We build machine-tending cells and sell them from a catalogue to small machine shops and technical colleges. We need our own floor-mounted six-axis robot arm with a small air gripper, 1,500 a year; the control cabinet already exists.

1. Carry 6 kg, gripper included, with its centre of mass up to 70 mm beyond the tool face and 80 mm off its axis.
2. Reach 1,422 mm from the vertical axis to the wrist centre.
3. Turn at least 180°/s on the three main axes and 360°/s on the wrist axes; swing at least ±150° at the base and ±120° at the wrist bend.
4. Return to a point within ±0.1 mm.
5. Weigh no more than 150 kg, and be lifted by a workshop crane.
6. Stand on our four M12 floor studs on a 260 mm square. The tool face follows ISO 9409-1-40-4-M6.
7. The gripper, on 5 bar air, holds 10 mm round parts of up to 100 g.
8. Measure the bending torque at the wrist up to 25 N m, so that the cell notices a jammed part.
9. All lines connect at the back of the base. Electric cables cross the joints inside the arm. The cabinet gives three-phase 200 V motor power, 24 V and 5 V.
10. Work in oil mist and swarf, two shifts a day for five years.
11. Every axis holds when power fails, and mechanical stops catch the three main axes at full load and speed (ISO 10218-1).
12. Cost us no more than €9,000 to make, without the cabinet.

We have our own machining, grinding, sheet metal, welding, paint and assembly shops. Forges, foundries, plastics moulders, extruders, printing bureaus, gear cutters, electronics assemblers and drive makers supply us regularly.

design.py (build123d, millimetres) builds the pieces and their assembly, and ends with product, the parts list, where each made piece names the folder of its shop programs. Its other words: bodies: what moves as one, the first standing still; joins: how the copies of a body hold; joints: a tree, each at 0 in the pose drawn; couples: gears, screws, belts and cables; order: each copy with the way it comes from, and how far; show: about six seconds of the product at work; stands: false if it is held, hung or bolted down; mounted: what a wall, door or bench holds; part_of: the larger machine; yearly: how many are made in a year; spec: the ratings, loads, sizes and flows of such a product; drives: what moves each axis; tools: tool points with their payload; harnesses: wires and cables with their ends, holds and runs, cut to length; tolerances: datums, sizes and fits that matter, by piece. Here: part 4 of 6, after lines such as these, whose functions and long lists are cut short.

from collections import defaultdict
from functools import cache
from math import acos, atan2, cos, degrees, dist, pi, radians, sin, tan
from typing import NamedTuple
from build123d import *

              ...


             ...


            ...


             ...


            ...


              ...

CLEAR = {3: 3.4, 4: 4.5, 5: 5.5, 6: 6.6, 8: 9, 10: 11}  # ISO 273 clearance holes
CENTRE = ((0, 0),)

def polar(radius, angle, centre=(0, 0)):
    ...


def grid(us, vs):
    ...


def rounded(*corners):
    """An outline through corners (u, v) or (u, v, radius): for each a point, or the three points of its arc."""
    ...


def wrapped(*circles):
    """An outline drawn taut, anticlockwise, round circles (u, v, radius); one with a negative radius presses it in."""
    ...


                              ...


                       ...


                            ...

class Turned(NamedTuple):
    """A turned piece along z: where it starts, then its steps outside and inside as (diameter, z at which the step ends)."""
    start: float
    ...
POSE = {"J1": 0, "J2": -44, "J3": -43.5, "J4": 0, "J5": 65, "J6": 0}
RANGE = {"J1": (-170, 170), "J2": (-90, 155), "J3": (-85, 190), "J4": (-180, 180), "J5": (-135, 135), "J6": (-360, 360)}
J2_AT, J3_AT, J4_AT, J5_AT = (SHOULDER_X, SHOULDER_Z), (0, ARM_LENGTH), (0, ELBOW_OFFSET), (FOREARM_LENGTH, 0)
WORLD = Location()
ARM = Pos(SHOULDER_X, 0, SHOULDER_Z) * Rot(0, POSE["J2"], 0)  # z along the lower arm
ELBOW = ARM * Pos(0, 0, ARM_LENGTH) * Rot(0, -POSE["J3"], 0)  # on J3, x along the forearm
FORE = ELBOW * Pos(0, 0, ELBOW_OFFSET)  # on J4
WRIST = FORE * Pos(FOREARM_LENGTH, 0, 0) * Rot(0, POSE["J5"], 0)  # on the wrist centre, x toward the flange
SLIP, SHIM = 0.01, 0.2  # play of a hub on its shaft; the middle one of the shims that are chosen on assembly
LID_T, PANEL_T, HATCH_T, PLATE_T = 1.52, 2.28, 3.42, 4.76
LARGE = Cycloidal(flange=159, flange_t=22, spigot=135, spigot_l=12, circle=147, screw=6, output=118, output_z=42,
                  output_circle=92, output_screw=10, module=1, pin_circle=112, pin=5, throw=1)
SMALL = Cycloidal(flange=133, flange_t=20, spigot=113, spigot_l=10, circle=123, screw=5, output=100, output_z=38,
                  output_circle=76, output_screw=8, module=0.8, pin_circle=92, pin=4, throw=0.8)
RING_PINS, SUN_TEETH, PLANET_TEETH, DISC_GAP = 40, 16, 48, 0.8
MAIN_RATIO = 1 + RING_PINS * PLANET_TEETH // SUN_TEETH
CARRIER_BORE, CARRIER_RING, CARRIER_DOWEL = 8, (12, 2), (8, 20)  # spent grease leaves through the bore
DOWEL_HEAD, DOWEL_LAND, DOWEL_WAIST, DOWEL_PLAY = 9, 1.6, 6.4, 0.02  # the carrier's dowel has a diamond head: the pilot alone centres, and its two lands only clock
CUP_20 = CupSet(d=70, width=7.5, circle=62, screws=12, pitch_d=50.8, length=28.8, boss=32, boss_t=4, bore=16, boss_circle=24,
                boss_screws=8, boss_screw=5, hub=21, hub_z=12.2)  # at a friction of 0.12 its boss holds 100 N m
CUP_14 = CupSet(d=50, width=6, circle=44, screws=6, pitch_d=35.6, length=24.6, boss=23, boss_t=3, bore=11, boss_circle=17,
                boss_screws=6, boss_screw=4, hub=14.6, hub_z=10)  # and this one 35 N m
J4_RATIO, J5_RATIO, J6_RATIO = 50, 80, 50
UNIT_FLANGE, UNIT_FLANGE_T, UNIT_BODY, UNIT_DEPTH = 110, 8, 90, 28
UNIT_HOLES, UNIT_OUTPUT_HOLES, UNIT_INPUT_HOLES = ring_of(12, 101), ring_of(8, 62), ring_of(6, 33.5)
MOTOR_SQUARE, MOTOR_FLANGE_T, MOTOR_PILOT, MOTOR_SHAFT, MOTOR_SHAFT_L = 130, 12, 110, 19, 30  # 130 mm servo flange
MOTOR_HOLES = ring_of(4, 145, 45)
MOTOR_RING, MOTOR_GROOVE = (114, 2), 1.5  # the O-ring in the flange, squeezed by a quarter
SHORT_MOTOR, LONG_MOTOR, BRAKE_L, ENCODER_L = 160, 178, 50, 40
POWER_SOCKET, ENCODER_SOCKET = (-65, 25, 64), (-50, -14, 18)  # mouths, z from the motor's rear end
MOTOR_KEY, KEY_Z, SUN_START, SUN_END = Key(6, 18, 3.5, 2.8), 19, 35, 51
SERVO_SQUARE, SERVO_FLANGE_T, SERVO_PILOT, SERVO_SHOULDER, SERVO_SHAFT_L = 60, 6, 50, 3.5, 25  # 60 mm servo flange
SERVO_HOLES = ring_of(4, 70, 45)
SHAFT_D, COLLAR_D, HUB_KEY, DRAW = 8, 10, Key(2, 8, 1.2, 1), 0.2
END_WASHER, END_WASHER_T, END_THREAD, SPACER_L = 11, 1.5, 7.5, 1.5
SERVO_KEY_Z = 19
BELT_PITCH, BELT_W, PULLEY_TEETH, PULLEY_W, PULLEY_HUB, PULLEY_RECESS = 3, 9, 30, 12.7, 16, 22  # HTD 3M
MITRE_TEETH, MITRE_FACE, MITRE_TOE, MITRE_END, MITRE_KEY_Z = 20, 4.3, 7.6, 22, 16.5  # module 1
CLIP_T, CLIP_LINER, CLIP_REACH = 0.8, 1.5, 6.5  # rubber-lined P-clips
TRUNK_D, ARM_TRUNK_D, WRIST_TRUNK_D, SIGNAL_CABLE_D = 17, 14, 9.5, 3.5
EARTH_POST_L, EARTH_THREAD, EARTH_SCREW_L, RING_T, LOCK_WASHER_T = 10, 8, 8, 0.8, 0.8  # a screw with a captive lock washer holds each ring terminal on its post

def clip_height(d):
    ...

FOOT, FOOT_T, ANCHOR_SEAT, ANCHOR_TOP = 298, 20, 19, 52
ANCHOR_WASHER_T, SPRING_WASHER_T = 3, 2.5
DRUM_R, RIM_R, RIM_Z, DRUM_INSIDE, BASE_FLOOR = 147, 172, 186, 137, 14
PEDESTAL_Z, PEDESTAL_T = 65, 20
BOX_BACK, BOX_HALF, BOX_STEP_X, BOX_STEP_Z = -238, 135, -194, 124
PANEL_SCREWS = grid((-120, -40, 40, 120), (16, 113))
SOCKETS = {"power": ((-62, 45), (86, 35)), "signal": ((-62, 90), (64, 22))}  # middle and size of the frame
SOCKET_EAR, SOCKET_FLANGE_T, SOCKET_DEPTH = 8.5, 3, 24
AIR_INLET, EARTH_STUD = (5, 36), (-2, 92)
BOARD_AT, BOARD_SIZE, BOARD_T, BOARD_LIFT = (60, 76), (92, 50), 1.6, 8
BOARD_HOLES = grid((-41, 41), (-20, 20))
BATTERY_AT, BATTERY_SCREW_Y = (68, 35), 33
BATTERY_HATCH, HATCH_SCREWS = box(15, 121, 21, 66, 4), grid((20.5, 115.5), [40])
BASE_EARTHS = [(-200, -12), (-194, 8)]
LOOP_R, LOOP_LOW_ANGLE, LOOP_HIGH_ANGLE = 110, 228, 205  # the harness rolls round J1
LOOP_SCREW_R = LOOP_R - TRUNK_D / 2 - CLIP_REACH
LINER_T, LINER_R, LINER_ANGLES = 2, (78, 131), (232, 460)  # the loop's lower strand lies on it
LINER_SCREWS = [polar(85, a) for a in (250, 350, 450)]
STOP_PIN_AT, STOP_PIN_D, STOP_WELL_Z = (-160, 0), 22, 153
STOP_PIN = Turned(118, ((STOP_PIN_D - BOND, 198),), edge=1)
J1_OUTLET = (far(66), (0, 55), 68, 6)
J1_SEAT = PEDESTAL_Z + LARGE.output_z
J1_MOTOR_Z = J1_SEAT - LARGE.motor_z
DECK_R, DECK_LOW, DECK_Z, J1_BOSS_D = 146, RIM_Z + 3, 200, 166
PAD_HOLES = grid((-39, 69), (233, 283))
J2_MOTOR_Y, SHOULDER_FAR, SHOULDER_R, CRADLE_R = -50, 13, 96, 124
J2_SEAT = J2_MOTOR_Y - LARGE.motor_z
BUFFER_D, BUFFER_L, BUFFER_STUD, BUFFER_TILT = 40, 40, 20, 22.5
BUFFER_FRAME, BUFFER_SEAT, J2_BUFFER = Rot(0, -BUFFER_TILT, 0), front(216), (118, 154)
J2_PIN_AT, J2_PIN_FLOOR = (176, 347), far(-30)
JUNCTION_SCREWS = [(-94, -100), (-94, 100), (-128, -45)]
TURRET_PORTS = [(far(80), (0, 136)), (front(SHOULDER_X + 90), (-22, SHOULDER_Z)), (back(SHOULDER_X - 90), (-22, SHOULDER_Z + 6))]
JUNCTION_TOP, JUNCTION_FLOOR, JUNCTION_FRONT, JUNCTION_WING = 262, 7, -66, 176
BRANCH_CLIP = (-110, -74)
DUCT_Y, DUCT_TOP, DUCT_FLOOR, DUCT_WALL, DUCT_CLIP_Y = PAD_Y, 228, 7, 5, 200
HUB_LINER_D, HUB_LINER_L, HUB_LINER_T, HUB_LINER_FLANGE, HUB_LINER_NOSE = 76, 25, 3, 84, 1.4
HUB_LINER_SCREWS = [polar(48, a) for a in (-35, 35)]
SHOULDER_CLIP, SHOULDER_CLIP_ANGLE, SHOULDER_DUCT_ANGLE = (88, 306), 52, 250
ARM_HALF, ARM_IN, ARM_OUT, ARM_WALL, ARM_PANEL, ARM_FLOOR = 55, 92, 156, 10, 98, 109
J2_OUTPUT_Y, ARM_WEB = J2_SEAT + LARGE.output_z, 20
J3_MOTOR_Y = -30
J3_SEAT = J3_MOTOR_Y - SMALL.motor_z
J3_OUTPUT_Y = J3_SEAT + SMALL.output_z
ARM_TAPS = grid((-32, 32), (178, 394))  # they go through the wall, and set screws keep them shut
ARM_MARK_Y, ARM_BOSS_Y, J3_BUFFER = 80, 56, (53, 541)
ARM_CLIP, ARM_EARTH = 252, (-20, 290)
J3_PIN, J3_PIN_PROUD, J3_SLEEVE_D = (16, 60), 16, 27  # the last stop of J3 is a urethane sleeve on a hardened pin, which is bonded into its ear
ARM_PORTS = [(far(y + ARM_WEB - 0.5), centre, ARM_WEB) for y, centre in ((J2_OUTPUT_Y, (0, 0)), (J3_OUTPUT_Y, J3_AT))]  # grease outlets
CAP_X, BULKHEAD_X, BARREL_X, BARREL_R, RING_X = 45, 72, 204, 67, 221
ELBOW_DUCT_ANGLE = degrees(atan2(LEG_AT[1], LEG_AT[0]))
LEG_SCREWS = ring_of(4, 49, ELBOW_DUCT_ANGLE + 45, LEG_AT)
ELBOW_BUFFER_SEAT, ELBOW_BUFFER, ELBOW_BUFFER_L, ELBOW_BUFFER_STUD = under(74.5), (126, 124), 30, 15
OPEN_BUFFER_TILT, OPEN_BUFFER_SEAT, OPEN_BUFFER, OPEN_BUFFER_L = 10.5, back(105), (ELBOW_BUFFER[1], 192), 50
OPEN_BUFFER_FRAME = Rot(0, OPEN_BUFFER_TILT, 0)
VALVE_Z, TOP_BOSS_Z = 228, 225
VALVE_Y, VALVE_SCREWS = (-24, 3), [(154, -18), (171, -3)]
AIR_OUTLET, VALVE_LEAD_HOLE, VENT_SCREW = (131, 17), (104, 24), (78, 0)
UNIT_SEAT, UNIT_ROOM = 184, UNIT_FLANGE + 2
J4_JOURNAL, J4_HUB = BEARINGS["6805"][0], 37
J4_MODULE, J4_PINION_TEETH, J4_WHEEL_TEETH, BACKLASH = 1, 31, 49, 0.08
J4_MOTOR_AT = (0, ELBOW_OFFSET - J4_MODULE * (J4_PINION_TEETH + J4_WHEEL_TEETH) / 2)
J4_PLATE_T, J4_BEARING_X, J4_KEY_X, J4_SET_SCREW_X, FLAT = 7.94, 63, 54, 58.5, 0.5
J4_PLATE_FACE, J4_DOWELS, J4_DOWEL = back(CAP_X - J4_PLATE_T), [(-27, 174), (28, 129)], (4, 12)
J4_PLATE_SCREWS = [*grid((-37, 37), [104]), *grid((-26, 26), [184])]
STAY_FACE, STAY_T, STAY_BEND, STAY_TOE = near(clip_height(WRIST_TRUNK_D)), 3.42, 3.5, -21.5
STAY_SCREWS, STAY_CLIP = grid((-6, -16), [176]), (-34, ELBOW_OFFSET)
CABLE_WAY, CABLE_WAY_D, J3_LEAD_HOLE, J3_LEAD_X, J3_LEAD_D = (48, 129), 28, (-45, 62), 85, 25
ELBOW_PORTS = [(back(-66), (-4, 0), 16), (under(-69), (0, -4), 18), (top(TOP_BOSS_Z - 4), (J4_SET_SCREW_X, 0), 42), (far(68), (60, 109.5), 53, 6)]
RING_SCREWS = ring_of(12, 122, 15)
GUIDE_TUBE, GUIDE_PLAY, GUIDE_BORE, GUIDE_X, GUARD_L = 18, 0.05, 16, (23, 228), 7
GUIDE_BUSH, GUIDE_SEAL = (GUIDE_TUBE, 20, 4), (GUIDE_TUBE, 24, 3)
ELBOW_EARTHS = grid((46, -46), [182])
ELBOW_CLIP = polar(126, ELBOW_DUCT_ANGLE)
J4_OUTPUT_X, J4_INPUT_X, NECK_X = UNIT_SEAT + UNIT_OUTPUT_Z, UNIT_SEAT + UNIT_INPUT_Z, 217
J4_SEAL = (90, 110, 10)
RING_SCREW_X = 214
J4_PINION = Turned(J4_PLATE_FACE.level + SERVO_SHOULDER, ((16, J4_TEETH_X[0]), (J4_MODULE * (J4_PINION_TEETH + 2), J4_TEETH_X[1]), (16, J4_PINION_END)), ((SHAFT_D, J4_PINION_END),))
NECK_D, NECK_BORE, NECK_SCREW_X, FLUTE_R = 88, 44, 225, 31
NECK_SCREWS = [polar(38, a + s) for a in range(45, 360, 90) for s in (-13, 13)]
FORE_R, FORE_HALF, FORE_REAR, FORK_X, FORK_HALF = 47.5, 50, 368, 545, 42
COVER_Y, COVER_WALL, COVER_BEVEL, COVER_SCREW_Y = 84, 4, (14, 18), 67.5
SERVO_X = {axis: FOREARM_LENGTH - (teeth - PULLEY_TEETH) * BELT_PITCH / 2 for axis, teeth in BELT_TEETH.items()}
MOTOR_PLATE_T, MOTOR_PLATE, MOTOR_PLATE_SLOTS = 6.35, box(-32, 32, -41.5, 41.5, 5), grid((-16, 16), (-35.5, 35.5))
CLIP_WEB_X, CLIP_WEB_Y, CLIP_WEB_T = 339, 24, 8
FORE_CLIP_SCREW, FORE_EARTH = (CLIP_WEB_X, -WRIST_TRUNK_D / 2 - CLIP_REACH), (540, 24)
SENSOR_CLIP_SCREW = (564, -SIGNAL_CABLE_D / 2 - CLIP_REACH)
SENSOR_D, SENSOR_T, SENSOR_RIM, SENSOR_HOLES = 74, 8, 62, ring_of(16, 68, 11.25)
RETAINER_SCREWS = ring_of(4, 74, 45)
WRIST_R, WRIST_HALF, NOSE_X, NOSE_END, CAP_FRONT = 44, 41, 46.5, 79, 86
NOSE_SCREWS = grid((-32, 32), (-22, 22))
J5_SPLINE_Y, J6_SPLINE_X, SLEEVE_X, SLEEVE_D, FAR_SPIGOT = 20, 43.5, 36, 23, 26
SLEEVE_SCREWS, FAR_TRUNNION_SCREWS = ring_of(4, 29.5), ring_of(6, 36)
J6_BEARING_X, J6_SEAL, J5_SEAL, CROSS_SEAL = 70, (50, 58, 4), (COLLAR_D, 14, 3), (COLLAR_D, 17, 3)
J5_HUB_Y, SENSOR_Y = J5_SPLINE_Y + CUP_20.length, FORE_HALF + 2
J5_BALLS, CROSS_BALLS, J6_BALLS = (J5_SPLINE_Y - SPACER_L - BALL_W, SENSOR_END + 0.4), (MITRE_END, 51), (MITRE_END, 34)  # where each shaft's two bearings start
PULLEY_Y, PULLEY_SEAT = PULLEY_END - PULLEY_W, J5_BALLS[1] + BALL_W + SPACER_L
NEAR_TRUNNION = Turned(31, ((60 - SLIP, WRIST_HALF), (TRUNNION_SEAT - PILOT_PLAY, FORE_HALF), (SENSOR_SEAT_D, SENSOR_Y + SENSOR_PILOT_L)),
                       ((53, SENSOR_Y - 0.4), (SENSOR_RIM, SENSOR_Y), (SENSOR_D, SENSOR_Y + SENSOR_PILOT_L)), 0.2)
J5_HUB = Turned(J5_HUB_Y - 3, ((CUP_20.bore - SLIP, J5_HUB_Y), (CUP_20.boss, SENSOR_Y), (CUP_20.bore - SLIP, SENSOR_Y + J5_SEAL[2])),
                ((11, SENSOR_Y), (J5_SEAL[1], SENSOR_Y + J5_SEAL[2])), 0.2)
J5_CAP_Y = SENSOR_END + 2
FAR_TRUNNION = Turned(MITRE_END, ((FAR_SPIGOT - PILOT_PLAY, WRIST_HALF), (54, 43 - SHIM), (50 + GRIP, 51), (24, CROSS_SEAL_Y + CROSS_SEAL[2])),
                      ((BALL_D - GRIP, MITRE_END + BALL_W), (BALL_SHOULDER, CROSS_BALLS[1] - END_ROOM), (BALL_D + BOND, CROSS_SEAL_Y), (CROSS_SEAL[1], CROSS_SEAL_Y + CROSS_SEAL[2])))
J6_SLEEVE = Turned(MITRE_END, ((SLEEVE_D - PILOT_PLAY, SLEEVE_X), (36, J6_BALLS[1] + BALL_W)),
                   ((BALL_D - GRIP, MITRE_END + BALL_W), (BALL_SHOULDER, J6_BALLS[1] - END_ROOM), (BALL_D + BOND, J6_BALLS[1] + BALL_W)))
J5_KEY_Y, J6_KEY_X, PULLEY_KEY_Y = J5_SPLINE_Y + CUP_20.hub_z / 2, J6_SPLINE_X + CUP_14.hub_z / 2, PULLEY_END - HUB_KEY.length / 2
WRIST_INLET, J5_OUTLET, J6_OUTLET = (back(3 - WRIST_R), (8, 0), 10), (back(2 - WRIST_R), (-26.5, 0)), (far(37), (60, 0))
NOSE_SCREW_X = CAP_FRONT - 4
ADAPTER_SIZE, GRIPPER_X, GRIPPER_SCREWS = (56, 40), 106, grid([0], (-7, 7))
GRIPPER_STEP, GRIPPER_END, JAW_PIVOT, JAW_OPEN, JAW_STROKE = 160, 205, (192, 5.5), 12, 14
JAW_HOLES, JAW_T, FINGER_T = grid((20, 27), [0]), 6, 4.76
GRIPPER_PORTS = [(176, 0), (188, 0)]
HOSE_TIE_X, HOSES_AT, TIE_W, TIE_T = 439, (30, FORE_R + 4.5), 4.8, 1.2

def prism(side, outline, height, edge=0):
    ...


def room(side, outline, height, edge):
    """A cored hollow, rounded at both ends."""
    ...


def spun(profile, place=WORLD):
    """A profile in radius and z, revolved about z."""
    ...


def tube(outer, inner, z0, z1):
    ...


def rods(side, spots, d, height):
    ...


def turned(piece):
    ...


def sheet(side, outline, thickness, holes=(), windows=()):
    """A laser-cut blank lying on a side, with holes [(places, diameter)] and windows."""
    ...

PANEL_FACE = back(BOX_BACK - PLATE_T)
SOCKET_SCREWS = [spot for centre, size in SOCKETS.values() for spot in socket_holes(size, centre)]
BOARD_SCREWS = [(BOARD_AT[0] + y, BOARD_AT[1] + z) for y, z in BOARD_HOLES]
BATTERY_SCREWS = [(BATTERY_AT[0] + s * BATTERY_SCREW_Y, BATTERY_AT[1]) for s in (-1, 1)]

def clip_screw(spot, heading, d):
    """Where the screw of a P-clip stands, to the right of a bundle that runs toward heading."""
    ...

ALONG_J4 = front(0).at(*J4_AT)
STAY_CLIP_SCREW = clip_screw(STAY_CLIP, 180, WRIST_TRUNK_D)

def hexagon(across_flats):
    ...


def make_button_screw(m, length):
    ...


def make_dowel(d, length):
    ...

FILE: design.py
def make_battery():
    with BuildPart() as battery:
        add(sheet(top(0), box(-8.5, 8.5, -BATTERY_SCREW_Y - 4, BATTERY_SCREW_Y + 4, 3), 2, [(grid([0], (-BATTERY_SCREW_Y, BATTERY_SCREW_Y)), CLEAR[3])]))
        add(prism(far(-28), rounded((-8.5, 1), (8.5, 1), (8.5, 18, 8), (-8.5, 18, 8)), 56))
    return battery.part


VALVE_AXIS, VALVE_PORT_X, VALVE_OUT_X = VALVE_Z + 9, (148, 162.5, 177), (155.5, 169.5)
VALVE_MID = sum(VALVE_Y) / 2


def make_valve_body():
    with BuildPart() as valve:
        add(room(top(VALVE_Z), box(141, 184, *VALVE_Y, 1.5), 18, 1))
        add(rods(top(VALVE_Z), VALVE_SCREWS, CLEAR[3], 18), mode=Mode.SUBTRACT)
        add(rods(far(VALVE_Y[0]), grid(VALVE_PORT_X, [VALVE_AXIS]), 5, 4) + rods(near(VALVE_Y[1]), grid(VALVE_OUT_X, [VALVE_AXIS]), 5, 4), mode=Mode.SUBTRACT)
        add(room(top(VALVE_Z + 0.5), box(183, 191, VALVE_Y[0] + 1, VALVE_Y[1] - 1, 2), 17, 1))
    return valve.part


def make_valve_coil():
    with BuildPart() as coil:
        add(room(top(VALVE_Z + 0.5), box(122, 141, VALVE_Y[0] + 1, VALVE_Y[1] - 1, 1.5), 17, 1))
        add(room(top(VALVE_Z + 0.5), box(96, 120, VALVE_MID - 11, VALVE_MID + 11, 2), 17, 1.5))
        add(turned(Turned(86, ((14, 92), (10, 124)), edge=1)).moved(front(0).at(VALVE_MID, VALVE_AXIS)))
    return coil.part


def make_valve_connector():
    return room(top(VALVE_Z + 17.5), box(96, 120, VALVE_MID - 10, VALVE_MID + 10, 2), 9, 1.5)


def make_silencer():
    with BuildPart() as silencer:
        add(spun(rounded((0, -3.5), (2.5, -3.5), (2.5, 0), (5, 0), (4.5, 13, 2), (0, 13))))
        add(prism(top(0), hexagon(11), 4))
    return silencer.part


def make_air_elbow(height=9):
    """Its tube leaves along x."""
    with BuildPart() as elbow:
        add(spun(rounded((0, -3.5), (2.5, -3.5), (2.5, 0), (3.8, 0), (3.8, height + 3, 2), (0, height + 3))))
        add(prism(top(0), hexagon(8), 3))
        add(rods(front(-3), [(0, height)], 8.5, 17))
        add(rods(front(-1), [(0, height)], 2.5, 16) + rods(top(-4), CENTRE, 2, height + 4), mode=Mode.SUBTRACT)
    return elbow.part


Y_KNEE, Y_LEAN, Y_LENGTH, Y_PITCH, Y_STEM = 18, -57, 48, 5.2, 26


def make_y_fitting():
    arm = Pos(0, 0, Y_KNEE) * Rot(0, Y_LEAN, 0)
    with BuildPart() as fitting:
        add(turned(Turned(-Y_STEM, ((8.5, -8), (10, 0), (9, Y_KNEE)))))
        add(prism(top(0), hexagon(13), 5))
        with Locations((0, 0, Y_KNEE)):
            Sphere(5.5)
        add([arm * part for part in (*rods(top(0), CENTRE, 9, 26), room(top(22), slot((-Y_PITCH + 2, 0), (Y_PITCH - 2, 0), 12), 14, 3),
                                     *rods(top(30), grid((-Y_PITCH, Y_PITCH), [0]), 11, Y_LENGTH - 30))])
        add([arm * part for part in (*rods(top(0), CENTRE, 3, 33), *rods(top(31.5), grid((-Y_PITCH, Y_PITCH), [0]), 4, 20), *rods(front(-6), [(0, 33)], 2.4, 12))], mode=Mode.SUBTRACT)
        add(rods(top(-Y_STEM), CENTRE, 3.4, Y_STEM + Y_KNEE + 1), mode=Mode.SUBTRACT)
    return fitting.part


def make_blanking_stub():
    return spun(rounded((0, -10), (2, -10), (2, 0), (2.5, 0), (2.5, 8), (4.5, 12), (4, 58), (2, 62), (2, 80), (0, 80)))


def make_gripper_body():
    with BuildPart() as body:
        add(prism(front(GRIPPER_X), box(-13, 13, -17, 17, 2), GRIPPER_STEP - GRIPPER_X))
        add([prism(side, box(GRIPPER_X + 5, GRIPPER_STEP - 6, z - 1.5, z + 1.5), 3) for side in (near(-11), far(11)) for z in (-8, 8)], mode=Mode.SUBTRACT)  # switch slots
        add(prism(far(-11), rounded((GRIPPER_STEP, -16), (GRIPPER_END, -16, 6), (GRIPPER_END, 16, 6), (GRIPPER_STEP, 16)), 22))
        add(prism(top(16), box(GRIPPER_X + 2, GRIPPER_STEP - 2, -6, 6, 3), 9, 2))
        add([top(24).at(x, 0) * turned(Turned(0, ((7, 6), (3, 11), (5, 15)))) for x in (113, 139)])  # speed screws
        add([near(-11).at(*spot) * make_button_screw(3, 2) for spot in grid((175, 191), (-12, 12))])  # screws of its side plate
        add(prism(far(-JAW_T - 0.1), box(JAW_PIVOT[0] - 6, GRIPPER_END + 1, -13.5, 13.5), 2 * JAW_T + 0.2), mode=Mode.SUBTRACT)
        add(rods(far(-JAW_T - 0.5), grid([JAW_PIVOT[0]], (-JAW_PIVOT[1], JAW_PIVOT[1])), 4, 2 * JAW_T + 1))
        add(rods(front(GRIPPER_X), GRIPPER_SCREWS, 4, 8) + rods(near(11), GRIPPER_PORTS, 5, 4), mode=Mode.SUBTRACT)
    return body.part


def make_gripper_jaw():
    with BuildPart() as jaw:
        add(sheet(top(-JAW_T), rounded((-4, -4, 3.5), (31, -4, 1), (31, 4, 1), (-4, 4, 3.5)), 2 * JAW_T, [(CENTRE, 4.06), (JAW_HOLES, CLEAR[3])]))
        add(prism(under(FINGER_T / 2), box(15.5, 32, -5, 5), 10), mode=Mode.SUBTRACT)
    return jaw.part


def make_stop_pad():
    return turned(Turned(0, ((J3_SLEEVE_D, J3_PIN_PROUD),), ((J3_PIN[0] + 0.1, J3_PIN_PROUD),), 0.5))


def make_buffer_pin():
    with BuildPart() as pin:
        add(make_dowel(*J3_PIN))
        add(rods(under(J3_PIN[1]), CENTRE, 8, 12), mode=Mode.SUBTRACT)
    return pin.part


def make_buffer(length, stud):
    return turned(Turned(-stud, ((10, 0), (BUFFER_D, length)), edge=1))


def make_bush(outer, bore, length, collar):
    return turned(Turned(-length, ((outer, 0), (outer + 3.5, collar)), ((bore, collar),), min(0.6, (outer - bore) / 6)))


def make_lead_grommet():
    return turned(Turned(-10, ((J3_LEAD_D + 0.4, 0),), ((15, 0),), 0.6))


def make_tube_bush():
    seat, lip, outer = GUIDE_TUBE / 2 - 0.05, GUIDE_BORE / 2 - 0.1, GUIDE_TUBE / 2 + 1
    return spun(rounded((seat + 0.3, -GUARD_L), (outer, -GUARD_L), (outer, 2.5, 0.5), (lip, 2.5, 1.5), (lip, 0), (seat, 0), (seat, 1 - GUARD_L)))


def make_guide_bush():
    return turned(Turned(0, ((GUIDE_BUSH[1] + 0.05, GUIDE_BUSH[2]),), ((GUIDE_TUBE + GUIDE_PLAY, GUIDE_BUSH[2]),)))


def make_anchor_stud():
    """The part of it that stands above the floor."""
    with BuildPart() as stud:
        add(prism(top(-ANCHOR_TOP), disc(12), ANCHOR_TOP))
        chamfer(stud.edges().sort_by(Axis.Z)[-1], 1.2)
    return stud.part


def make_lock_washer():
    with BuildPart() as washer:
        add(tube(21.1, 12.2, 0, SPRING_WASHER_T))
        add(prism(top(0), box(-0.5, 0.5, -12, 0), SPRING_WASHER_T), mode=Mode.SUBTRACT)
    return washer.part


def make_cable_tie():
    """It goes round the forearm, both covers and the two hoses."""
    flank = [(COVER_Y - y, z, 7) for y, z in ((20.5, -40), (6.9, -28.9), (6.9, 28.9), (20.5, 40))]
    hull = [(0, -FORE_R + 3.9, 5), *flank, (*HOSES_AT, 4), *((-y, z, r) for y, z, r in flank[::-1])]
    with BuildPart() as tie:
        add(prism(front(HOSE_TIE_X - TIE_W / 2), wrapped(*((y, z, r + TIE_T) for y, z, r in hull)), TIE_W))
        add(prism(front(HOSE_TIE_X - TIE_W / 2), wrapped(*hull), TIE_W), mode=Mode.SUBTRACT)
        add(prism(far(COVER_Y + 0.5), box(HOSE_TIE_X - 4, HOSE_TIE_X + 4, -4, 4, 1), 6))
    return tie.part


# ---------------------------------------------------------------- where each copy goes, and in which order

PLACES, BODIES, JOINS, JOINTS, COUPLES, DRIVES = defaultdict(list), defaultdict(list), [], [], [], []
FLIP = Rot(180, 0, 0)


def point(place, *local):
    return [round(v, 3) for v in (place * Pos(*local or (0, 0, 0))).position]


def way(place, *local):
    return [round(v, 6) for v in (place * Pos(*local or (0, 0, 1))).position - place.position]


def copies(piece, body, *places):
    names = [f"{piece}-{len(PLACES[piece]) + k + 1}" for k in range(len(places))]
    PLACES[piece] += places
    BODIES[body] += names
    return names


def last(piece):
    return f"{piece}-{len(PLACES[piece])}"


def put(names, place, travel):
    """A step of the order: the copies come in against the z axis of a place."""
    return {"put": names, "from": way(place), "travel": travel}


def led(step, *moves):
    """A step with its whole way out, as moves (place, length) along the z axes of places."""
    return {"put": step["put"], "path": [way(place, 0, 0, length) for place, length in moves]}


def fit(piece, body, place, outward=None, travel=60):
    return put(copies(piece, body, place), outward or place, travel)


def group(name, steps, place, travel):
    return [{"group": name, "steps": steps}, put(["@" + name], place, travel)]


def screws(size, body, place, spots, height=0, kind="Screw"):
    """Screws whose heads bear on a height above a place; spots are in its x and y."""
    return put(copies(f"{kind} {size}", body, *(place * Pos(*spot, height) for spot in spots)), place, int(size.split("x")[1]) + 1)


def screws_on(size, body, frame, side, spots, kind="Screw"):
    return put(copies(f"{kind} {size}", body, *(frame * side.at(*spot) for spot in spots)), frame * side.at(), int(size.split("x")[1]) + 1)


def end_screw(body, face):
    return [fit("End washer", body, face, travel=5), screws("M3x8", body, face, CENTRE, END_WASHER_T, "Button screw")]


def lid(piece, body, frame, side, spots, thickness=LID_T, size="M4x8", kind="Button screw"):
    return [fit(piece, body, frame, frame * side.at(), 30), screws_on(size, body, frame, side.lifted(thickness), spots, kind)]


def bearing(size, place, inner, outer, joins=("press", "press")):
    """Both rings; inner and outer are (body, the copy that the ring sits on or in). A ring without a join is clamped by a screw, or shimmed against a shoulder."""
    names = []
    for ring, (body, seat), join in zip(("inner", "outer"), (inner, outer), joins):
        names += copies(f"Bearing {size} {ring} ring", body, place)
        if join:
            JOINS.append([names[-1], seat, join])
    return names


def pressed(piece, body, place, into, outward=None, travel=20):
    step = fit(piece, body, place, outward, travel)
    JOINS.append([last(piece), into, "press"])
    return step


def hub_key(body, place, z, shaft, d=SHAFT_D):
    return pressed("Hub key", body, place * Pos((d - SHAFT_D) / 2, 0, z), shaft, place * front(0).at(), 3)


def dowel(size, body, mouth, proud, into):
    """A pin that is pressed into a reamed hole and stands proud of its mouth."""
    return pressed("Dowel {}x{}".format(*size), body, mouth * Pos(0, 0, proud - size[1]), into, travel=size[1])


def hinge(name, on, moves, place, **more):
    JOINTS.append({"name": name, "type": "hinge", "on": on, "moves": moves, "at": point(place), "axis": way(place), **more})


def axis(name, on, moves, place):
    hinge(name, on, moves, place, range=[limit - POSE[name] for limit in RANGE[name]])


def geared(follows, drive, ratio, between, **more):
    COUPLES.append({"follows": follows, "drive": drive, "ratio": ratio, "between": between, **more})


HOLDS = {}


def p_clip(name, d, body, frame, side, spot, screw):
    """A P-clip whose bundle passes over a spot of a side."""
    place = frame * Plane(side.point(*spot), x_dir=side.point(*screw) - side.point(*spot), z_dir=side.normal).location
    steps = [fit(f"Clip {d}", body, place, travel=12), screws("M5x8", body, place, [(d / 2 + CLIP_REACH, 0)], 2 * CLIP_T)]
    HOLDS[name] = {"by": last(f"Clip {d}"), "at": point(place, 0, 0, clip_height(d)), "along": way(place, 0, 1, 0)}
    return steps


def carrier_joint(size, body, frame, floor, into, centre=(0, 0)):
    """The dowel and the O-ring that go into a link before it meets its reducer. The dowel goes in with a relieved side toward the axis."""
    return [dowel(CARRIER_DOWEL, body, frame * floor.at(*size.dowel(centre)), DOWEL_HEAD, into), fit("Carrier O ring", body, frame * floor.lifted(-0.75).at(*centre), travel=10)]


def carrier_screws(name, size, place):
    return [fit(f"{name} thrust ring", "lower arm", place, travel=100), screws(f"M{size.output_screw}x40", "lower arm", place, size.output_holes, PLATE_T)]


def hub_liner(body, frame, hub, heading):
    place = frame * far(DUCT_Y + DUCT_FLOOR).at(*hub) * Rot(0, 0, -heading)
    return [fit("Hub liner", body, place, travel=90), screws("M4x8", body, place, HUB_LINER_SCREWS, HUB_LINER_T, "Button screw")]


def grease_plugs(body, frame, ports, piece="Grease plug"):
    return [fit(piece, body, frame * side.at(*spot), travel=12) for side, spot, *_ in ports]

def reducer(name, size, place, case_body, carrier_body):
    """A cycloidal reducer with its O-ring and case screws. Cranks and discs run as they do in the unit."""
    kind, output, crank_angle = "Large reducer" if size is LARGE else "Small reducer", place * Rot(0, 0, POSE[name]), -RING_PINS * POSE[name]
    unit = copies(f"{kind} case", case_body, place) + copies(f"{kind} carrier", carrier_body, output)
    unit += copies(f"{kind} bearing", case_body, place * Pos(0, 0, -size.spigot_l), place * Pos(0, 0, size.flange_t - 1))
    unit += copies(f"{kind} seal", case_body, place * Pos(0, 0, size.output_z - 4) * FLIP)
    for letter, side, z in (("a", -1, 0), ("b", 1, size.disc_t + DISC_GAP)):
        crank, lobed = f"{name} crank {letter}", f"{name} disc {letter}"
        journal, swung = output * Pos(side * size.crank_x, 0, 0), output * Pos(*polar(side * size.throw, crank_angle), z)
        unit += copies(f"{kind} crankshaft", crank, journal * Rot(0, 0, crank_angle)) + copies(f"{kind} disc", lobed, swung * Rot(0, 0, 90 - 90 * side))
        hinge(crank, carrier_body, crank, journal)
        hinge(lobed, f"{name} crank a", lobed, swung * Pos(-size.crank_x, 0, size.disc_t / 2))
    ring = fit(f"{kind} O ring", case_body, place * Pos(0, 0, -4.6), place * FLIP, 30)
    return [*group(f"{name} reducer", [put(unit, place, 60), ring], place, 60),
            screws("M6x35" if size is LARGE else "M5x30", case_body, place, size.case_holes, size.flange_t)]


def main_motor(name, size, length, place, body, **rating):
    kind, gearing, rotor = "Long motor" if length == LONG_MOTOR else "Short motor", "Large reducer" if size is LARGE else "Small reducer", f"{name} rotor"
    rear, spun_to = place * Pos(0, 0, -length), place * Rot(0, 0, MAIN_RATIO * POSE[name])
    unit = [copy for part in ("frame", "stator", "brake", "seal") for copy in copies(f"{kind} {part}", body, place)]
    unit += copies(f"{kind} encoder", body, rear) + copies(f"{kind} rotor", rotor, spun_to)
    steps = [put(unit, place, 60), fit("Motor O ring", body, on(place, -MOTOR_GROOVE / 2)),
             pressed("Key", rotor, on(spun_to, KEY_Z), unit[-1], spun_to * front(0).at()),
             fit(f"{gearing} input gear", rotor, spun_to), screws("M5x30", rotor, place, CENTRE, SUN_END)]
    hinge(rotor, body, rotor, place * Pos(0, 0, -40))
    geared(rotor, name, MAIN_RATIO, [last(f"{gearing} input gear"), last(f"{gearing} carrier")], unit=True)
    for crank, lobed in ((f"{name} crank {letter}", f"{name} disc {letter}") for letter in "ab"):
        geared(crank, rotor, -RING_PINS / MAIN_RATIO, [*BODIES[crank], last(f"{gearing} input gear")], unit=True)
        geared(lobed, f"{name} crank a", -1, BODIES[lobed] + BODIES[f"{name} crank a"], unit=True)
    DRIVES.append({"joint": name, "by": [unit[1], unit[-1]], **rating, "brake": True})
    bench, lowered = group(f"{name} motor", steps, place * FLIP, 220)
    bolted = screws("M8x25", body, place * FLIP, MOTOR_HOLES, MOTOR_FLANGE_T)
    if name == "J1":  # motor and screws pass behind the shoulder
        lowered, bolted = led(lowered, (WORLD, 95), (back(0).at(), 25), (WORLD, 220)), led(bolted, (WORLD, 180), (back(0).at(), 200))
    return [bench, lowered, bolted, fit("Power plug", body, power_plug(rear), travel=10), fit("Encoder plug", body, encoder_plug(rear), travel=10)]


def power_plug(rear):
    return rear * far(POWER_SOCKET[1]).at(*POWER_SOCKET[::2])


def encoder_plug(rear):
    return rear * back(ENCODER_SOCKET[0]).at(*ENCODER_SOCKET[1:])


def wrist_motor(name, place, body, spin=0, **rating):
    unit = [copy for part in ("frame", "stator", "brake", "encoder") for copy in copies(f"Wrist motor {part}", body, place)]
    unit += copies("Wrist motor rotor", f"{name} rotor", place * Rot(0, 0, spin))
    hinge(f"{name} rotor", body, f"{name} rotor", place * Pos(0, 0, -20))
    DRIVES.append({"joint": name, "by": [unit[1], unit[-1]], **rating, "brake": True})
    return [put(unit, place * FLIP, 130), hub_key(f"{name} rotor", place * Rot(0, 0, spin), SERVO_KEY_Z, unit[-1])]


def belt_drive(name, side, driven, shaft, **rating):
    """A motor across the forearm on its slotted plate, with both pulleys and the belt."""
    place, out, rotor = FORE * side.at(SERVO_X[name], 0), FORE * side.at(*J5_AT), f"{name} rotor"
    lift, spin = PULLEY_Y - FORE_HALF, 7 * 360 / PULLEY_TEETH
    motor = [fit("Motor plate", "forearm", place), *wrist_motor(name, place, "forearm", spin, **rating), screws("M5x12", "forearm", place * FLIP, SERVO_HOLES, SERVO_FLANGE_T),
             fit("Motor pulley", rotor, on(place, lift) * Rot(0, 0, spin), travel=30), *end_screw(rotor, on(place, lift + PULLEY_W))]
    steps = [*group(f"{name} motor", motor, place, 110), hub_key(driven, out, PULLEY_KEY_Y - FORE_HALF, shaft),
             fit("Pulley", driven, on(out, lift), travel=30), *end_screw(driven, on(out, lift + PULLEY_W))]
    belt = copies(f"{name} belt", "forearm", on(place, lift + (PULLEY_W - BELT_W) / 2))
    COUPLES.append({"follows": rotor, "drive": driven, "between": [last("Motor pulley"), last("Pulley")], "belt": belt[0]})
    return [*steps, {"put": belt, "in_place": "wound"},  # the endless belt is slipped on with the motor slid in
            screws("M4x16", "forearm", place, MOTOR_PLATE_SLOTS, MOTOR_PLATE_T, "Washer screw")]


J1_PLACE, J2_PLACE, J3_PLACE = under(J1_SEAT).at(), far(J2_SEAT).at(*J2_AT), ELBOW * far(J3_SEAT).at()
J1_MOTOR, J2_MOTOR, J3_MOTOR = under(J1_MOTOR_Z).at(), far(J2_MOTOR_Y).at(*J2_AT), ELBOW * far(J3_MOTOR_Y).at() * Rot(0, 0, -90)
J4_LINE, J4_MOTOR = ELBOW * ALONG_J4, ELBOW * front(J4_PLATE_FACE.level).at(*J4_MOTOR_AT) * Rot(0, 0, 90)
J5_NEAR, J5_FAR, J6_LINE = FORE * near(0).at(*J5_AT), FORE * far(0).at(*J5_AT), WRIST * front(0).at()
BOARD = Plane((BOX_BACK + BOARD_LIFT, *BOARD_AT), x_dir=(0, 1, 0), z_dir=(1, 0, 0)).location
HATCH_INSIDE = front(PANEL_FACE.level)
Y_FITTING = ELBOW * top(VALVE_Z).at(*AIR_OUTLET)
Y_MOUTHS = [Y_FITTING * Pos(0, 0, Y_KNEE) * Rot(0, Y_LEAN, 0) * Pos(s * Y_PITCH, 0, Y_LENGTH) for s in (-1, 1)]
VALVE_INLET = ELBOW * near(VALVE_Y[0]).at(VALVE_PORT_X[1], VALVE_AXIS) * Rot(0, 0, 235)
VALVE_OUTLETS = [ELBOW * far(VALVE_Y[1]).at(x, VALVE_AXIS) * Rot(0, 0, -a) for x, a in zip(VALVE_OUT_X, (42, 25))]
GRIPPER_INLETS = [WRIST * far(11).at(*spot) * Rot(0, 0, 90) for spot in GRIPPER_PORTS]


def on(line, z):
    return line * Pos(0, 0, z)


def base_and_turret():
    JOINS.extend([["Stop pin-1", "Base-1", "glue"], ["Stop pin-2", "Turret-1", "glue"], ["Drum liner-1", "Loop liner-1", "weld"]])
    base = [fit("Base", "base", WORLD), *group("loop tray", [fit("Loop liner", "base", WORLD), fit("Drum liner", "base", Rot(0, 0, LINER_ANGLES[0]))], WORLD, 200),
            screws("M4x8", "base", WORLD, LINER_SCREWS, BASE_FLOOR + LINER_T, "Button screw"),
            fit("Stop pin", "base", Pos(*STOP_PIN_AT), travel=80), *carrier_joint(LARGE, "base", WORLD, top(PEDESTAL_Z), "Base-1"), *grease_plugs("base", WORLD, [J1_OUTLET]),
            *(led(fit("Earth stud", "base", top(BASE_FLOOR + 1).at(*spot)), (WORLD, 25), (back(0).at(), 70)) for spot in BASE_EARTHS)]
    axis("J1", "base", "turret", J1_PLACE * FLIP)
    turret = [fit("Turret", "turret", WORLD), *reducer("J1", LARGE, J1_PLACE, "turret", "base"), *grease_plugs("turret", WORLD, TURRET_PORTS),
              fit("J2 buffer", "turret", BUFFER_FRAME * BUFFER_SEAT.at(*J2_BUFFER), travel=25), fit("Stop pin", "turret", on(J2_PIN_FLOOR.at(*J2_PIN_AT), -STOP_PIN.start))]
    return [*base, *group("turret", turret, WORLD, 200), screws_on("M10x35", "base", WORLD, under(PEDESTAL_Z - PEDESTAL_T), LARGE.output_holes),
            fit("Junction box", "turret", WORLD, travel=160), screws_on("M6x16", "turret", WORLD, top(DECK_Z + JUNCTION_FLOOR), JUNCTION_SCREWS),
            *main_motor("J1", LARGE, SHORT_MOTOR, J1_MOTOR, "turret", rated=245, peak=735, speed=220)]


def shoulder():
    axis("J2", "turret", "lower arm", J2_PLACE)
    JOINS.append(["Buffer pin-1", "Lower arm-1", "glue"])
    outward, ear = far(0).at(), ARM * near(ARM_MARK_Y).at(*J3_BUFFER)
    arm = [fit("Lower arm", "lower arm", ARM), *carrier_joint(LARGE, "lower arm", ARM, near(J2_OUTPUT_Y), "Lower arm-1"),
           *carrier_joint(SMALL, "lower arm", ARM, near(J3_OUTPUT_Y), "Lower arm-1", J3_AT), *grease_plugs("lower arm", ARM, ARM_PORTS),
           fit("Buffer pin", "lower arm", on(ear, J3_PIN_PROUD - J3_PIN[1]), travel=50), fit("Stop pad", "lower arm", ear, travel=20),
           fit("Buffer washer", "lower arm", on(ear, J3_PIN_PROUD), travel=5), screws("M8x12", "lower arm", ear, CENTRE, J3_PIN_PROUD + 2, "Button screw"),
           fit("Earth stud", "lower arm", ARM * far(ARM_FLOOR).at(*ARM_EARTH)),
           screws_on("M8x10", "lower arm", ARM, near(ARM_PANEL), ARM_TAPS, "Set screw")]
    return [*reducer("J2", LARGE, J2_PLACE, "turret", "lower arm"), *main_motor("J2", LARGE, LONG_MOTOR, J2_MOTOR, "turret", rated=400, peak=1029, speed=200),
            *group("lower arm", arm, outward, 160), *carrier_screws("J2", LARGE, ARM * far(J2_OUTPUT_Y + ARM_WEB).at()),
            fit("Shoulder duct", "turret", WORLD, outward), screws_on("M8x20", "turret", WORLD, far(DUCT_Y + DUCT_FLOOR), PAD_HOLES),
            *hub_liner("turret", WORLD, J2_AT, SHOULDER_DUCT_ANGLE)]


def elbow():
    axis("J3", "lower arm", "elbow", J3_PLACE * FLIP)
    axis("J4", "elbow", "forearm", on(J4_LINE, UNIT_SEAT + 10))
    hinge("J4 input", "elbow", "J4 input", on(J4_LINE, J4_BEARING_X + 3))
    seat, rearward = on(J4_LINE, UNIT_SEAT), J4_LINE * FLIP
    unit = copies("J4 reducer housing", "elbow", seat) + copies("J4 reducer output", "forearm", seat) + copies("J4 reducer input", "J4 input", seat)
    geared("J4 input", "J4", -J4_RATIO, [unit[2], unit[1]], unit=True)
    geared("J4 rotor", "J4 input", -J4_WHEEL_TEETH / J4_PINION_TEETH, ["J4 pinion-1", "J4 wheel-1"])
    JOINS.append(["Guide tube-1", "J4 flange-1", "glue"])
    pinion, wheel = J4_MOTOR * Rot(0, 0, J4_MESH) * Pos(0, 0, -J4_PLATE_FACE.level), J4_LINE * Rot(0, 0, 180)
    plate = [fit("J4 motor plate", "elbow", ELBOW), pressed("Guide bush", "elbow", on(J4_LINE, CAP_X - GUIDE_BUSH[2]), "J4 motor plate-1")]
    bench = [
        fit("Elbow housing", "elbow", ELBOW), *reducer("J3", SMALL, J3_PLACE, "elbow", "lower arm"),
        *group("J4 reducer", [put(unit, seat, 60), fit("J4 shaft", "J4 input", wheel, rearward),
                              screws("M3x8", "J4 input", rearward, UNIT_INPUT_HOLES, 4 - J4_INPUT_X)], seat, 170),
        screws("M4x16", "elbow", seat, UNIT_HOLES, UNIT_FLANGE_T),
        put(bearing("6805", on(J4_LINE, J4_BEARING_X), ("J4 input", "J4 shaft-1"), ("elbow", "Elbow housing-1"), ("press", "glue")), rearward, 40),
        hub_key("J4 input", wheel, J4_KEY_X, "J4 shaft-1", J4_JOURNAL), fit("J4 wheel", "J4 input", wheel, rearward),
        {**screws_on("M4x6", "J4 input", wheel, back(FLAT - J4_HUB / 2), [(0, J4_SET_SCREW_X)], "Set screw"), "travel": 70},
        *(dowel(J4_DOWEL, "elbow", ELBOW * back(CAP_X).at(*spot), 5, "Elbow housing-1") for spot in J4_DOWELS),
        *group("J4 flange", [fit("J4 flange", "forearm", J4_LINE), fit("Guide tube", "forearm", J4_LINE, rearward, 30)], J4_LINE, 190),
        screws("M5x14", "forearm", J4_LINE, UNIT_OUTPUT_HOLES, J4_OUTPUT_X + 7),
        *group("J4 motor plate", plate, rearward, 60), screws_on("M5x16", "elbow", ELBOW, J4_PLATE_FACE, J4_PLATE_SCREWS),
        pressed("Guide seal", "elbow", on(J4_LINE, J4_PLATE_FACE.level + 0.5), "J4 motor plate-1", rearward),  # bush and seal go over the tube's cone in plain sight
        *(pressed("Tube bush", "forearm", mouth, "Guide tube-1") for mouth in (on(J4_LINE, GUIDE_X[1]), on(J4_LINE, GUIDE_X[0]) * FLIP)),
        *(fit("Earth stud", "elbow", ELBOW * back(CAP_X).at(*spot), travel=10) for spot in ELBOW_EARTHS),
        *group("J4 motor", [*wrist_motor("J4", J4_MOTOR, "elbow", J4_MESH, rated=17, peak=51, speed=410), fit("J4 pinion", "J4 rotor", pinion),
                            *end_screw("J4 rotor", on(pinion, J4_PINION.end))], rearward, 60),
        screws("M5x12", "elbow", J4_MOTOR * FLIP, SERVO_HOLES, SERVO_FLANGE_T),
        *lid("Harness bracket", "elbow", ELBOW, J4_PLATE_FACE, STAY_SCREWS, STAY_T, "M4x10", "Screw"),
        fit("Seal ring", "elbow", J4_LINE), screws("M4x18", "elbow", J4_LINE, RING_SCREWS, RING_SCREW_X),
        pressed("J4 seal", "elbow", on(J4_LINE, BARREL_X + 1.5 + J4_SEAL[2]) * FLIP, "Seal ring-1", J4_LINE), *grease_plugs("elbow", ELBOW, ELBOW_PORTS),
        fit("J3 buffer", "elbow", ELBOW * ELBOW_BUFFER_SEAT.at(*ELBOW_BUFFER), travel=20),
        fit("J3 open buffer", "elbow", ELBOW * OPEN_BUFFER_FRAME * OPEN_BUFFER_SEAT.at(*OPEN_BUFFER), travel=20)]
    return [*group("elbow", bench, near(0).at(), 60), *carrier_screws("J3", SMALL, ARM * far(J3_OUTPUT_Y + ARM_WEB).at(*J3_AT)),
            *main_motor("J3", SMALL, SHORT_MOTOR, J3_MOTOR, "elbow", rated=245, peak=612, speed=220),
            fit("Elbow duct", "elbow", ELBOW, far(0).at()), screws_on("M5x16", "elbow", ELBOW, far(DUCT_Y + DUCT_FLOOR), LEG_SCREWS),
            *hub_liner("elbow", ELBOW, (0, 0), ELBOW_DUCT_ANGLE)]


def bevel_cartridge(sleeve, shaft, body, place, spin, balls):
    """A sleeve with two ball bearings, a shaft and a mitre gear. One bearing is pressed into the sleeve and the other onto the shaft before the two are slid together."""
    inward, turning = place * FLIP, place * Rot(0, 0, spin)
    seats = (body, shaft + "-1"), ("wrist", sleeve + "-1")
    hinge(body, "wrist", body, on(place, MITRE_END + 2))
    spindle = [fit(shaft, body, turning), put(bearing("688", on(place, balls[1]), *seats, ("press", "glue")), inward, balls[1]),
               fit(f"{shaft} spacer", body, place, inward, balls[1])]
    return [fit(sleeve, "wrist", place), put(bearing("688", on(place, balls[0]), *seats, (None, "press")), inward, 20), *group(f"{shaft} with its bearing", spindle, place, 60),
            hub_key(body, turning, MITRE_KEY_Z, shaft + "-1"), fit("Mitre gear", body, turning, inward, 30), *end_screw(body, on(place, MITRE_TOE) * FLIP)]


def wrist():
    near_side, inward, j6_set = WRIST * near(0).at(), J6_LINE * FLIP, on(J6_LINE, J6_SPLINE_X)
    turning, spline = J6_LINE * Rot(0, 0, J6_MESH), j6_set * Rot(0, 0, 90)
    nose = [fit("Wrist nose", "wrist", WRIST), put(bearing("J6", on(J6_LINE, J6_BEARING_X), ("flange", "Tool flange-1"), ("wrist", "Wrist nose-1")), J6_LINE, 20),
            fit("Inner shim", "flange", on(J6_LINE, J6_BEARING_X + 10)), fit("Tool flange", "flange", J6_LINE), fit("Clamp disc", "flange", J6_LINE, inward), fit("J6 flexspline", "flange", j6_set, inward),
            screws("M4x12", "flange", j6_set * FLIP, CUP_14.boss_holes, CUP_14.boss_t - CUP_14.length)]
    geared("J6 input", "J6", -J6_RATIO, ["J6 wave generator-1", "J6 flexspline-1"], unit=True)
    return [fit("Wrist body", "wrist", WRIST), fit("J5 circular spline", "wrist", on(near_side, J5_SPLINE_Y)),
            screws("M3x14", "wrist", near_side, CUP_20.holes, J5_SPLINE_Y + CUP_20.width),
            put(bearing("6812", on(near_side, NEAR_TRUNNION.start), ("forearm", "Near trunnion-1"), ("wrist", "Wrist body-1"), (None, "press")), near_side, 20),
            *group("J6 pinion", bevel_cartridge("J6 sleeve", "J6 shaft", "J6 input", J6_LINE, J6_MESH, J6_BALLS), J6_LINE, 60),
            screws("M3x10", "wrist", J6_LINE, SLEEVE_SCREWS, J6_SLEEVE.end), hub_key("J6 input", turning, J6_KEY_X, "J6 shaft-1"),
            fit("J6 wave generator", "J6 input", on(turning, J6_SPLINE_X)), *end_screw("J6 input", on(j6_set, CUP_14.hub_z)),
            fit("J6 circular spline", "wrist", spline), screws("M3x12", "wrist", spline, CUP_14.holes, CUP_14.width), *group("nose", nose, J6_LINE, 40),
            fit("Outer shim", "wrist", on(J6_LINE, J6_BEARING_X + 10)), fit("Nose cap", "wrist", WRIST, J6_LINE), screws_on("M4x45", "wrist", WRIST, front(NOSE_SCREW_X), NOSE_SCREWS),
            pressed("J6 seal", "wrist", on(J6_LINE, CAP_FRONT) * FLIP, "Nose cap-1", J6_LINE),
            *grease_plugs("wrist", WRIST, [WRIST_INLET]), *grease_plugs("wrist", WRIST, [J5_OUTLET, J6_OUTLET], "Outlet plug")]


def forearm():
    axis("J5", "forearm", "wrist", J5_FAR)
    axis("J6", "wrist", "flange", on(J6_LINE, J6_BEARING_X + 5))
    hinge("J5 input", "forearm", "J5 input", on(J5_NEAR, J5_BALLS[1] + 2))
    j5_set, inward, far_side = on(J5_NEAR, J5_SPLINE_Y), J5_NEAR * FLIP, WRIST * far(0).at()
    bench = [fit("Forearm", "forearm", FORE), *group("wrist", wrist(), J6_LINE, 120), fit("Near trunnion", "forearm", J5_NEAR)]
    spindle = [fit("J5 shaft", "J5 input", J5_NEAR), hub_key("J5 input", J5_NEAR, J5_KEY_Y, "J5 shaft-1"), fit("J5 wave generator", "J5 input", j5_set, inward),
               fit("Spacer ring", "J5 input", on(j5_set, -SPACER_L), inward, 20),
               put(bearing("688", on(J5_NEAR, J5_BALLS[0]), ("J5 input", "J5 shaft-1"), ("wrist", "Wrist body-1"), (None, "glue")), inward, 20),
               *end_screw("J5 input", on(J5_NEAR, J5_BALLS[0]) * FLIP)]
    cartridge = [fit("J5 hub", "forearm", J5_NEAR), pressed("J5 seal", "forearm", on(J5_NEAR, J5_HUB.end) * FLIP, "J5 hub-1", J5_NEAR),
                 fit("Torque sensor", "forearm", on(J5_NEAR, SENSOR_Y)), fit("J5 flexspline", "forearm", j5_set, inward),
                 screws("M5x14", "forearm", j5_set * FLIP, CUP_20.boss_holes, CUP_20.boss_t - CUP_20.length), *group("J5 input", spindle, inward, 70)]
    cap = [fit("J5 bearing cap", "forearm", J5_NEAR),
           put(bearing("688", on(J5_NEAR, J5_BALLS[1]), ("J5 input", "J5 shaft-1"), ("forearm", "J5 bearing cap-1"), (None, "press")), inward, 20)]
    cross = [*bevel_cartridge("Far trunnion", "Cross shaft", "cross shaft", far_side, -POSE["J5"], CROSS_BALLS),
             pressed("Cross shaft seal", "wrist", on(far_side, FAR_TRUNNION.end) * FLIP, "Far trunnion-1", far_side)]
    geared("J5 input", "J5", -J5_RATIO - 1, ["J5 wave generator-1", "J5 circular spline-1"], unit=True)
    geared("cross shaft", "J6 input", -1, ["Mitre gear-2", "Mitre gear-1"])
    bench += [*group("J5 cartridge", cartridge, J5_NEAR, 60),  # it slides in by hand, while its shaft is turned to find the teeth
              *group("J5 bearing cap", cap, J5_NEAR, 30), screws("M3x18", "forearm", J5_NEAR, SENSOR_HOLES, J5_CAP_Y),
              fit("Spacer ring", "J5 input", on(J5_NEAR, PULLEY_SEAT - SPACER_L), travel=20), *group("cross shaft", cross, far_side, 70),
              screws("M3x16", "wrist", far_side, FAR_TRUNNION_SCREWS, 51),
              put(bearing("6810", on(J5_FAR, FORE_HALF - SHIM - 7), ("wrist", "Far trunnion-1"), ("forearm", "Forearm-1")), J5_FAR, 40),
              fit("Outer shim", "forearm", on(J5_FAR, FORE_HALF - SHIM)),  # takes up the end float of J5
              fit("Bearing retainer", "forearm", J5_FAR), screws("M3x8", "forearm", J5_FAR, RETAINER_SCREWS, FORE_HALF + PANEL_T),
              fit("Earth stud", "forearm", FORE * near(-FORE_HALF).at(*FORE_EARTH), travel=10),
              *belt_drive("J5", near(-FORE_HALF), "J5 input", "J5 shaft-1", rated=18, peak=45, speed=410),
              *belt_drive("J6", far(FORE_HALF), "cross shaft", "Cross shaft-1", rated=7, peak=23, speed=610)]
    DRIVES[-1]["with"] = "J5"  # to keep the flange still, the J6 motor also turns one to one with J5; its couple follows J6 alone
    return [*group("forearm", bench, J4_LINE, 40),
            *(led(screws_on("M5x16", "forearm", FORE, front(NECK_SCREW_X), NECK_SCREWS[2 * k:2 * k + 2]), (J4_LINE, 20), (FORE * Rot(90 * k - 45, 0, 0), 60)) for k in range(4))]

def clips():
    """They are closed round the laid harnesses. Those of the J1 loop go in by the mouth of the base; the turret is turned to bring the upper one to the service window."""
    duct, rearward = far(DUCT_CLIP_Y), back(0).at()
    low = p_clip("base", TRUNK_D, "base", WORLD, top(BASE_FLOOR), polar(LOOP_R, LOOP_LOW_ANGLE), polar(LOOP_SCREW_R, LOOP_LOW_ANGLE))
    high = p_clip("deck", TRUNK_D, "turret", WORLD, under(DECK_LOW), polar(LOOP_R, LOOP_HIGH_ANGLE), polar(LOOP_SCREW_R, LOOP_HIGH_ANGLE))
    branch = p_clip("branch", WRIST_TRUNK_D, "turret", WORLD, top(DECK_Z + JUNCTION_FLOOR), BRANCH_CLIP, clip_screw(BRANCH_CLIP, 0, WRIST_TRUNK_D))
    web = p_clip("forearm", WRIST_TRUNK_D, "forearm", FORE, near(CLIP_WEB_Y), (CLIP_WEB_X, 0), FORE_CLIP_SCREW)
    return [*(led(step, (WORLD, 20), (Rot(0, 0, -45) * rearward, 45), (rearward, 160)) for step in low), *(led(step, (FLIP, 120), (rearward, 190)) for step in high),
            *(led(step, (WORLD, 70), (rearward, 190)) for step in branch),
            *p_clip("shoulder", ARM_TRUNK_D, "turret", WORLD, duct, SHOULDER_CLIP, clip_screw(SHOULDER_CLIP, SHOULDER_CLIP_ANGLE, ARM_TRUNK_D)),
            *p_clip("arm", ARM_TRUNK_D, "lower arm", ARM, far(ARM_FLOOR), (0, ARM_CLIP), clip_screw((0, ARM_CLIP), 270, ARM_TRUNK_D)),
            *p_clip("elbow", ARM_TRUNK_D, "elbow", ELBOW, duct, ELBOW_CLIP, clip_screw(ELBOW_CLIP, ELBOW_DUCT_ANGLE, ARM_TRUNK_D)),
            pressed("Lead grommet", "elbow", ELBOW * back(J3_LEAD_X + 0.8).at(*J3_LEAD_HOLE), "Elbow housing-1", travel=12),
            *p_clip("bracket", WRIST_TRUNK_D, "elbow", ELBOW, STAY_FACE, STAY_CLIP, STAY_CLIP_SCREW),
            *(led(step, (J5_NEAR, 20), (J4_LINE, 14), (J5_NEAR, 80)) for step in web),
            *p_clip("sensor", SIGNAL_CABLE_D, "forearm", FORE, near(-FORE_HALF), (SENSOR_CLIP_SCREW[0], 0), SENSOR_CLIP_SCREW)]


def earth_screw(post, k):
    body = next(body for body, members in BODIES.items() if f"{post}-{k}" in members)
    return fit("Earth screw", body, on(PLACES[post][k - 1], EARTH_POST_L + RING_T), travel=10)


def earth_screws():
    """Those on the floor of the base go in by its mouth."""
    return [*(led(earth_screw("Earth stud", k), (WORLD, 15), (back(0).at(), 70)) for k in (1, 2)), *(earth_screw("Earth stud", k) for k in (3, 4, 5, 6))]


def connector_plate():
    inside, outward = front(BOX_BACK), back(0).at()
    steps = [fit("Connector plate", "base", WORLD), *(fit(f"{name.title()} socket", "base", PANEL_FACE.at(*spot) * Rot(0, 0, 90), travel=30) for name, (spot, _) in SOCKETS.items()),
             screws_on("M4x8", "base", WORLD, PANEL_FACE.lifted(SOCKET_FLANGE_T), SOCKET_SCREWS, "Button screw"),
             fit("Air inlet", "base", PANEL_FACE.at(*AIR_INLET)), fit("Air inlet nut", "base", inside.at(*AIR_INLET)),
             fit("Short earth stud", "base", inside.at(*EARTH_STUD), travel=10), earth_screw("Short earth stud", 1),
             put(copies("Board standoff", "base", *(inside.at(*spot) for spot in BOARD_SCREWS)), BOARD, 10), fit("Battery board", "base", BOARD),
             screws("M3x6", "base", BOARD, BOARD_HOLES, BOARD_T, "Button screw")]
    hatch = [fit("Battery hatch", "base", WORLD), fit("Battery", "base", HATCH_INSIDE.at(*BATTERY_AT)),
             screws_on("M3x5", "base", WORLD, HATCH_INSIDE.lifted(2), BATTERY_SCREWS, "Button screw")]
    return [*group("connector plate", steps, outward, 60), screws_on("M4x12", "base", WORLD, PANEL_FACE, PANEL_SCREWS, "Button screw"),
            *group("battery hatch", hatch, outward, 30), screws_on("M4x8", "base", WORLD, PANEL_FACE.lifted(HATCH_T), HATCH_SCREWS, "Button screw")]


def valve():
    unit = [copy for part in ("body", "coil", "connector") for copy in copies(f"Valve {part}", "elbow", ELBOW)]
    return [pressed("Grommet", "elbow", ELBOW * top(208).at(*VALVE_LEAD_HOLE), "Elbow housing-1"), screws_on("M5x10", "elbow", ELBOW, top(214), [VENT_SCREW]),
            fit("Y fitting", "elbow", Y_FITTING), pressed("Blanking stub", "elbow", Y_MOUTHS[1], "Y fitting-1"),  # the fitting's collet holds the stub
            put(unit, ELBOW * near(0).at(), 60), screws_on("M3x25", "elbow", ELBOW, top(VALVE_Z + 18), VALVE_SCREWS),
            *(fit("Silencer", "elbow", ELBOW * near(VALVE_Y[0]).at(x, VALVE_AXIS), travel=10) for x in VALVE_PORT_X[::2]),
            *(fit("Air elbow", "elbow", place, travel=10) for place in (VALVE_INLET, *VALVE_OUTLETS))]
